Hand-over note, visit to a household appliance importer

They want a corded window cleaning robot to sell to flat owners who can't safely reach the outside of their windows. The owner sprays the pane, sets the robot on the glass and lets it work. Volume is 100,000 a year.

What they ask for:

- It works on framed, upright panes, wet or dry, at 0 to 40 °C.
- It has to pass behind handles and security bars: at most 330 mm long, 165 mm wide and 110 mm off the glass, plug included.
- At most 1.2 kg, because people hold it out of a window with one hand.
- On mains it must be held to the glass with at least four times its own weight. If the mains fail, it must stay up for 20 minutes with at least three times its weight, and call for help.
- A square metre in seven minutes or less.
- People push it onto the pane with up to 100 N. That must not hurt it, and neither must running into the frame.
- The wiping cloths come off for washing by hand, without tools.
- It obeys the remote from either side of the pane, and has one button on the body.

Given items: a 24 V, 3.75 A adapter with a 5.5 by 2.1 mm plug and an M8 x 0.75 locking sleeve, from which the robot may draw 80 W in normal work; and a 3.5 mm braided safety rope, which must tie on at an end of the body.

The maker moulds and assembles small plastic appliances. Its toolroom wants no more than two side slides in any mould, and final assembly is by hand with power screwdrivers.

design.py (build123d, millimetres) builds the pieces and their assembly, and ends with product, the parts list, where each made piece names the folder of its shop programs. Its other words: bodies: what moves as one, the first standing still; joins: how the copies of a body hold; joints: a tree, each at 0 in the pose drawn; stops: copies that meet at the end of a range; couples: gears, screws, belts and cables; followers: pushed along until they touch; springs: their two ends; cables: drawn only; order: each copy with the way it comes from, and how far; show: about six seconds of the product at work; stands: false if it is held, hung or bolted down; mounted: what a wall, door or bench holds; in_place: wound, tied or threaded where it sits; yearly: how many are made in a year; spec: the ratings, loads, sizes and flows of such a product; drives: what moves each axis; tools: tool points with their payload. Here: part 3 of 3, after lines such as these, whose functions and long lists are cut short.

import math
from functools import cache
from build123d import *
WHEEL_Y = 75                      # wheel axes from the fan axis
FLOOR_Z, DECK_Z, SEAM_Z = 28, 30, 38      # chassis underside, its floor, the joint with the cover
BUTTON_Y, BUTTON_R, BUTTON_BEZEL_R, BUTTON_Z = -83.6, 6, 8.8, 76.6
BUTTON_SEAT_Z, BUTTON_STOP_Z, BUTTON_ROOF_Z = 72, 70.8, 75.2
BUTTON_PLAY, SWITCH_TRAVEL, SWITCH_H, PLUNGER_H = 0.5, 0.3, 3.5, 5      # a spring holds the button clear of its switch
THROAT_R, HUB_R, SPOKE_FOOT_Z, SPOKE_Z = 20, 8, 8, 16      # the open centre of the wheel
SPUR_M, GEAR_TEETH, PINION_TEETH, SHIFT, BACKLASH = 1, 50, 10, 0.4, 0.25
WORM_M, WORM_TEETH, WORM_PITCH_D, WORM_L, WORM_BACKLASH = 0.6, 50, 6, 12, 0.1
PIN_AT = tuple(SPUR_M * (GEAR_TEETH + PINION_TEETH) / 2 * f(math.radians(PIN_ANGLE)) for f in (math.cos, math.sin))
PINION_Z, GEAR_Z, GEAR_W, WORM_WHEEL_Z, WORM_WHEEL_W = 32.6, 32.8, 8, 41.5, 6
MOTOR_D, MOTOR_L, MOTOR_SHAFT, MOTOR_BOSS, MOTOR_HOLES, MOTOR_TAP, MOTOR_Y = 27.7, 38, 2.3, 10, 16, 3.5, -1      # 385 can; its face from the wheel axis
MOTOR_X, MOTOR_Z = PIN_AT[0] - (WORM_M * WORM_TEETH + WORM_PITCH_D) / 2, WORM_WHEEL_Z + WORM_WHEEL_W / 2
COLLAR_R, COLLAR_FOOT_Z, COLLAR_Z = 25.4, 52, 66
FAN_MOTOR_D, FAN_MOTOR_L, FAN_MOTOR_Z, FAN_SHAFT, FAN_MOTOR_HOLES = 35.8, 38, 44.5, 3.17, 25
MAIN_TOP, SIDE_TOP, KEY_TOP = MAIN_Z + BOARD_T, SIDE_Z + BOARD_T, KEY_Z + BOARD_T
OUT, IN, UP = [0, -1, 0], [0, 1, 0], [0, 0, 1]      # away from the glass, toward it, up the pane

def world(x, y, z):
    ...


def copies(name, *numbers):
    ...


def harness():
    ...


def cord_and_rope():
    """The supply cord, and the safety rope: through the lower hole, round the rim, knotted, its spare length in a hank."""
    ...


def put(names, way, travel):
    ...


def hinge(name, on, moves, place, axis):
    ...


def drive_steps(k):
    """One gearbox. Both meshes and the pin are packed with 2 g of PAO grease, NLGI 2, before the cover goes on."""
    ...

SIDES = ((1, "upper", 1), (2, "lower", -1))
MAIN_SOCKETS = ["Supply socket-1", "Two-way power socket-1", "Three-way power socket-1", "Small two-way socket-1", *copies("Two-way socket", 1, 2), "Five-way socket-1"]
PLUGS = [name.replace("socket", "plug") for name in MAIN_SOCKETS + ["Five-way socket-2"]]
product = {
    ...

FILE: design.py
    "joints": [
        hinge("upper wheel", "upper wheel", "body", (0, WHEEL_Y, GEAR_Z), IN),
        hinge("lower wheel", "body", "lower wheel", (0, -WHEEL_Y, GEAR_Z), OUT),
        hinge("fan", "body", "fan", (0, 0, FAN_MOTOR_Z), OUT),
        *[hinge(f"{side} worm wheel", "body", f"{side} worm wheel", (way * PIN_AT[0], way * (WHEEL_Y + PIN_AT[1]), WORM_WHEEL_Z), OUT) for _, side, way in SIDES],
        *[hinge(f"{side} worm", "body", f"{side} worm", (way * MOTOR_X, way * (WHEEL_Y + MOTOR_Y), MOTOR_Z), [0, 0, way]) for _, side, way in SIDES],
        {"name": "button", "type": "slide", "on": "body", "moves": "button", "at": world(0, BUTTON_Y, BUTTON_Z), "axis": IN, "range": [0, BUTTON_PLAY + SWITCH_TRAVEL]},
        {"name": "switch", "type": "slide", "on": "body", "moves": "plunger", "at": world(0, BUTTON_Y, KEY_TOP + SWITCH_H), "axis": IN, "range": [0, SWITCH_TRAVEL]},
    ],
    "stops": [{"joint": "button", "at": 0, "between": ["Button-1", "Button bezel-1"]},
              {"joint": "button", "at": BUTTON_PLAY + SWITCH_TRAVEL, "between": ["Button-1", "Tact switch plunger-1"]}],
    "followers": [{"joint": "switch", "between": ["Tact switch plunger-1", "Button-1"], "toward": -1}],
    "springs": [{"copy": "Button spring-1", "from": ["body", world(0, BUTTON_Y, KEY_TOP + SWITCH_H)], "to": ["button", world(0, BUTTON_Y, BUTTON_ROOF_Z)]}],
    "couples": [couple for k, side, _ in SIDES for couple in (
        {"follows": f"{side} worm wheel", "drive": f"{side} wheel", "ratio": -GEAR_TEETH / PINION_TEETH, "between": [f"Pinion-{k}", f"Output gear-{k}"]},
        {"follows": f"{side} worm", "drive": f"{side} worm wheel", "ratio": WORM_TEETH, "between": [f"Worm-{k}", f"Worm wheel-{k}"]})],
    # Wheels: 12 mNm x 250 x 0.5 efficiency (greased worm 0.55, spur gears 0.95, bearings 0.97), at 6000 / 250 rpm; the peak is at the bridges' 0.77 A.
    # A damp cloth asks 1 to 1.45 N m, and the seal 0.04. There is no brake: at rest the two cloths hold the body.
    # Fan: 2.8 kPa under the room's pressure and 5.5 l/s at 20000 rpm, 34 N on each cloth. On the pack the sensor holds it at 1.8 kPa, 24 W, for 20 minutes.
    "drives": [*[{"joint": f"{side} wheel", "by": [f"Drive motor-{k}", f"Drive motor rotor-{k}"], "rated": 1.5, "peak": 2.3, "speed": 144} for k, side, _ in SIDES],
               {"joint": "fan", "by": ["Fan motor-1", "Fan motor rotor-1"], "rated": 0.016, "peak": 0.03, "speed": 120000}],
    "tools": [{"on": "Cloth-2", "at": world(0, -WHEEL_Y, 0), "payload_kg": 0}],      # the wiping cloth; it carries nothing
    # Rails, all on the main board:
    #   24 V 3.75 A from the adapter, by the jack and the red and black pair to J1, through fuse F1.
    #   14.8 V 1 Ah from the pack, by three leads (plus, thermistor, minus) to J2, through fuse F2; U4 charges it at 0.32 A to 16.8 V.
    #   Switch Q4 joins the pack to the board only from start to stop; a long press opens it, and the stored robot draws 25 uA.
    #   The controller refuses to start on a pack too flat to run the fan for 20 minutes.
    #   Fan rail: 24 V, or the pack through Q4 and D2 when the adapter fails. Q1 drives the 15 V fan motor by the pair from J3:
    #   3 A, pulsed at 64% on 24 V (1.9 A from the adapter), limited to 5.6 A through shunt R25 and amplifier U11; 11.5 V and 2 A on the pack.
    #   Wheel rail: 24 V only, so the wheels stop on mains loss. Bridges U5 and U6 drive the upper and lower motor by the pairs from J4 and J5; 0.5 A, limited to 0.77 A.
    #   5 V and 3.3 V, 0.1 A: controller, gyroscope, both infrared receivers, pressure sensor, lamps and buzzer.
    #   The button's white pair comes to J6, and the sensor board's five white leads to J7. The button stops the wheels, and so does the remote.
    # The adapter and the remote are bought, and are left out
    "cables": harness() + cord_and_rope(),
    "order": [
        {"put": ["Chassis-1"]}, *drive_steps(1), *drive_steps(2),
        # The impeller is moulded round its bush, not pushed onto it
        {"group": "impeller", "steps": [{"put": ["Impeller bush-1"]}, put(["Impeller-1"], IN, 10), put(["Impeller shroud-1"], IN, 10)]},
        {"group": "fan unit", "steps": [{"put": ["Fan housing-1"]}, put(["Fan motor-1", "Fan motor rotor-1"], OUT, 40), put(copies("Fan motor screw", 1, 2), IN, 20), put(["@impeller"], IN, 20)]},
        put(["Fan gasket-1"], OUT, 35), put(["@fan unit"], OUT, 40), put(copies("Fan housing screw", 1, 2, 3, 4), OUT, 60),
        put(["Duct gasket-1"], IN, 20), put(["Duct cover-1"], IN, 20), put(copies("Duct screw", *range(1, 7)), IN, 25), put(copies("Wheel seal", 1, 2), IN, 15),
        {"group": "sensor board", "steps": [{"put": ["Sensor board-1"]}, put(["Pressure sensor-1", "Five-way socket-2"], OUT, 10)]},
        put(["@sensor board"], OUT, 30), put(copies("Sensor board screw", 1, 2), OUT, 30),
        {"group": "main board", "steps": [{"put": ["Main board-1"]}, put(MAIN_SOCKETS + ["Blue LED-1", "Amber LED-1"], OUT, 10)]},
        put(["@main board"], OUT, 35), put(copies("Main board screw", 1, 2, 3), OUT, 30),
        put(["Battery tape-1"], OUT, 35), put(["Battery pack-1"], OUT, 40),
        {"group": "button board", "steps": [{"put": ["Button board-1"]}, put(["Tact switch-1", "Tact switch plunger-1"], OUT, 10)]},
        {"group": "cover", "steps": [
            {"put": ["Cover-1"]}, put(["Window-1"], OUT, 20), put(["Vent insert-1"], [1, 0, 0], 35), put(["Vent insert-2"], [-1, 0, 0], 35),
            put(["Cap bezel-1"], OUT, 10), put(["Centre cap-1"], OUT, 15), put(["Power jack-1"], IN, 45), put(["Jack nut-1"], OUT, 25),
            put(["Button bezel-1"], IN, 40), put(["Button-1"], IN, 40), put(["Button spring-1"], IN, 40), put(["@button board"], IN, 35), put(copies("Button board screw", 1, 2), IN, 35)]},
        # The jack and the button board come with their leads and plugs on; these are plugged in while the cover lies beside the chassis
        put(PLUGS, OUT, 30), put(["@cover"], OUT, 55), put(copies("Cover screw", *range(1, 7)), IN, 45),
        *[put(copies(name, 1, 2), IN, 20) for name in ("Wheel", "Wheel washer", "Wheel screw")],
        *[step for k in (1, 2) for step in (
            {"group": f"pad {k}", "steps": [{"put": [f"Cloth ring-{k}"]}, *[{"put": [f"{name}-{k}"], "in_place": "opened"} for name in ("Cloth", "Hem elastic")]]}, put([f"@pad {k}"], IN, 20))],
        put(["Label-1"], OUT, 20), put(["Power plug-1", "Power plug sleeve-1"], OUT, 25),
    ],
    "show": [{"move": {"button": BUTTON_PLAY + SWITCH_TRAVEL}, "seconds": 0.3},
             {"light": True, "move": {"button": 0, "fan": 1440}, "seconds": 0.7},
             {"move": {"upper wheel": 35, "lower wheel": 180, "fan": 3600}, "seconds": 1.3},
             {"move": {"upper wheel": -35, "lower wheel": -130, "fan": 7200}, "seconds": 2.2},
             {"move": {"upper wheel": 0, "lower wheel": 80, "fan": 9360}, "seconds": 1.5}],
    "stands": False,
    "mounted": ["Cloth-1"],      # nothing is fixed to the pane: the vacuum holds both cloths on it
    "spec": {"size": [145, None, 295], "grams": 1060, "volts": 24, "watts": 80, "run_hours": 0.33, "celsius": [0, 40],
             # The air is drawn, not blown: 0.03 bar under the room's pressure
             "flows": [{"of": "air", "bar": 0.03, "in": world(12, way * WHEEL_Y + 6, SPOKE_Z), "out": world(21, 6, COLLAR_Z - 4), "bore": 4} for way in (1, -1)],
             # On each wheel: pulled off the pane against 2.8 kPa, pressed on it with half of a hand's 100 N, stalled at the frame.
             "loads": [{"on": "Chassis-1", "newtons": 34, "way": OUT, "at": world(0, WHEEL_Y - 13, DECK_Z)},
                       {"on": "Chassis-1", "newtons": 50, "way": IN, "at": world(0, WHEEL_Y, DECK_Z)}, {"joint": "lower wheel", "newton_metres": 2.3}]},
}
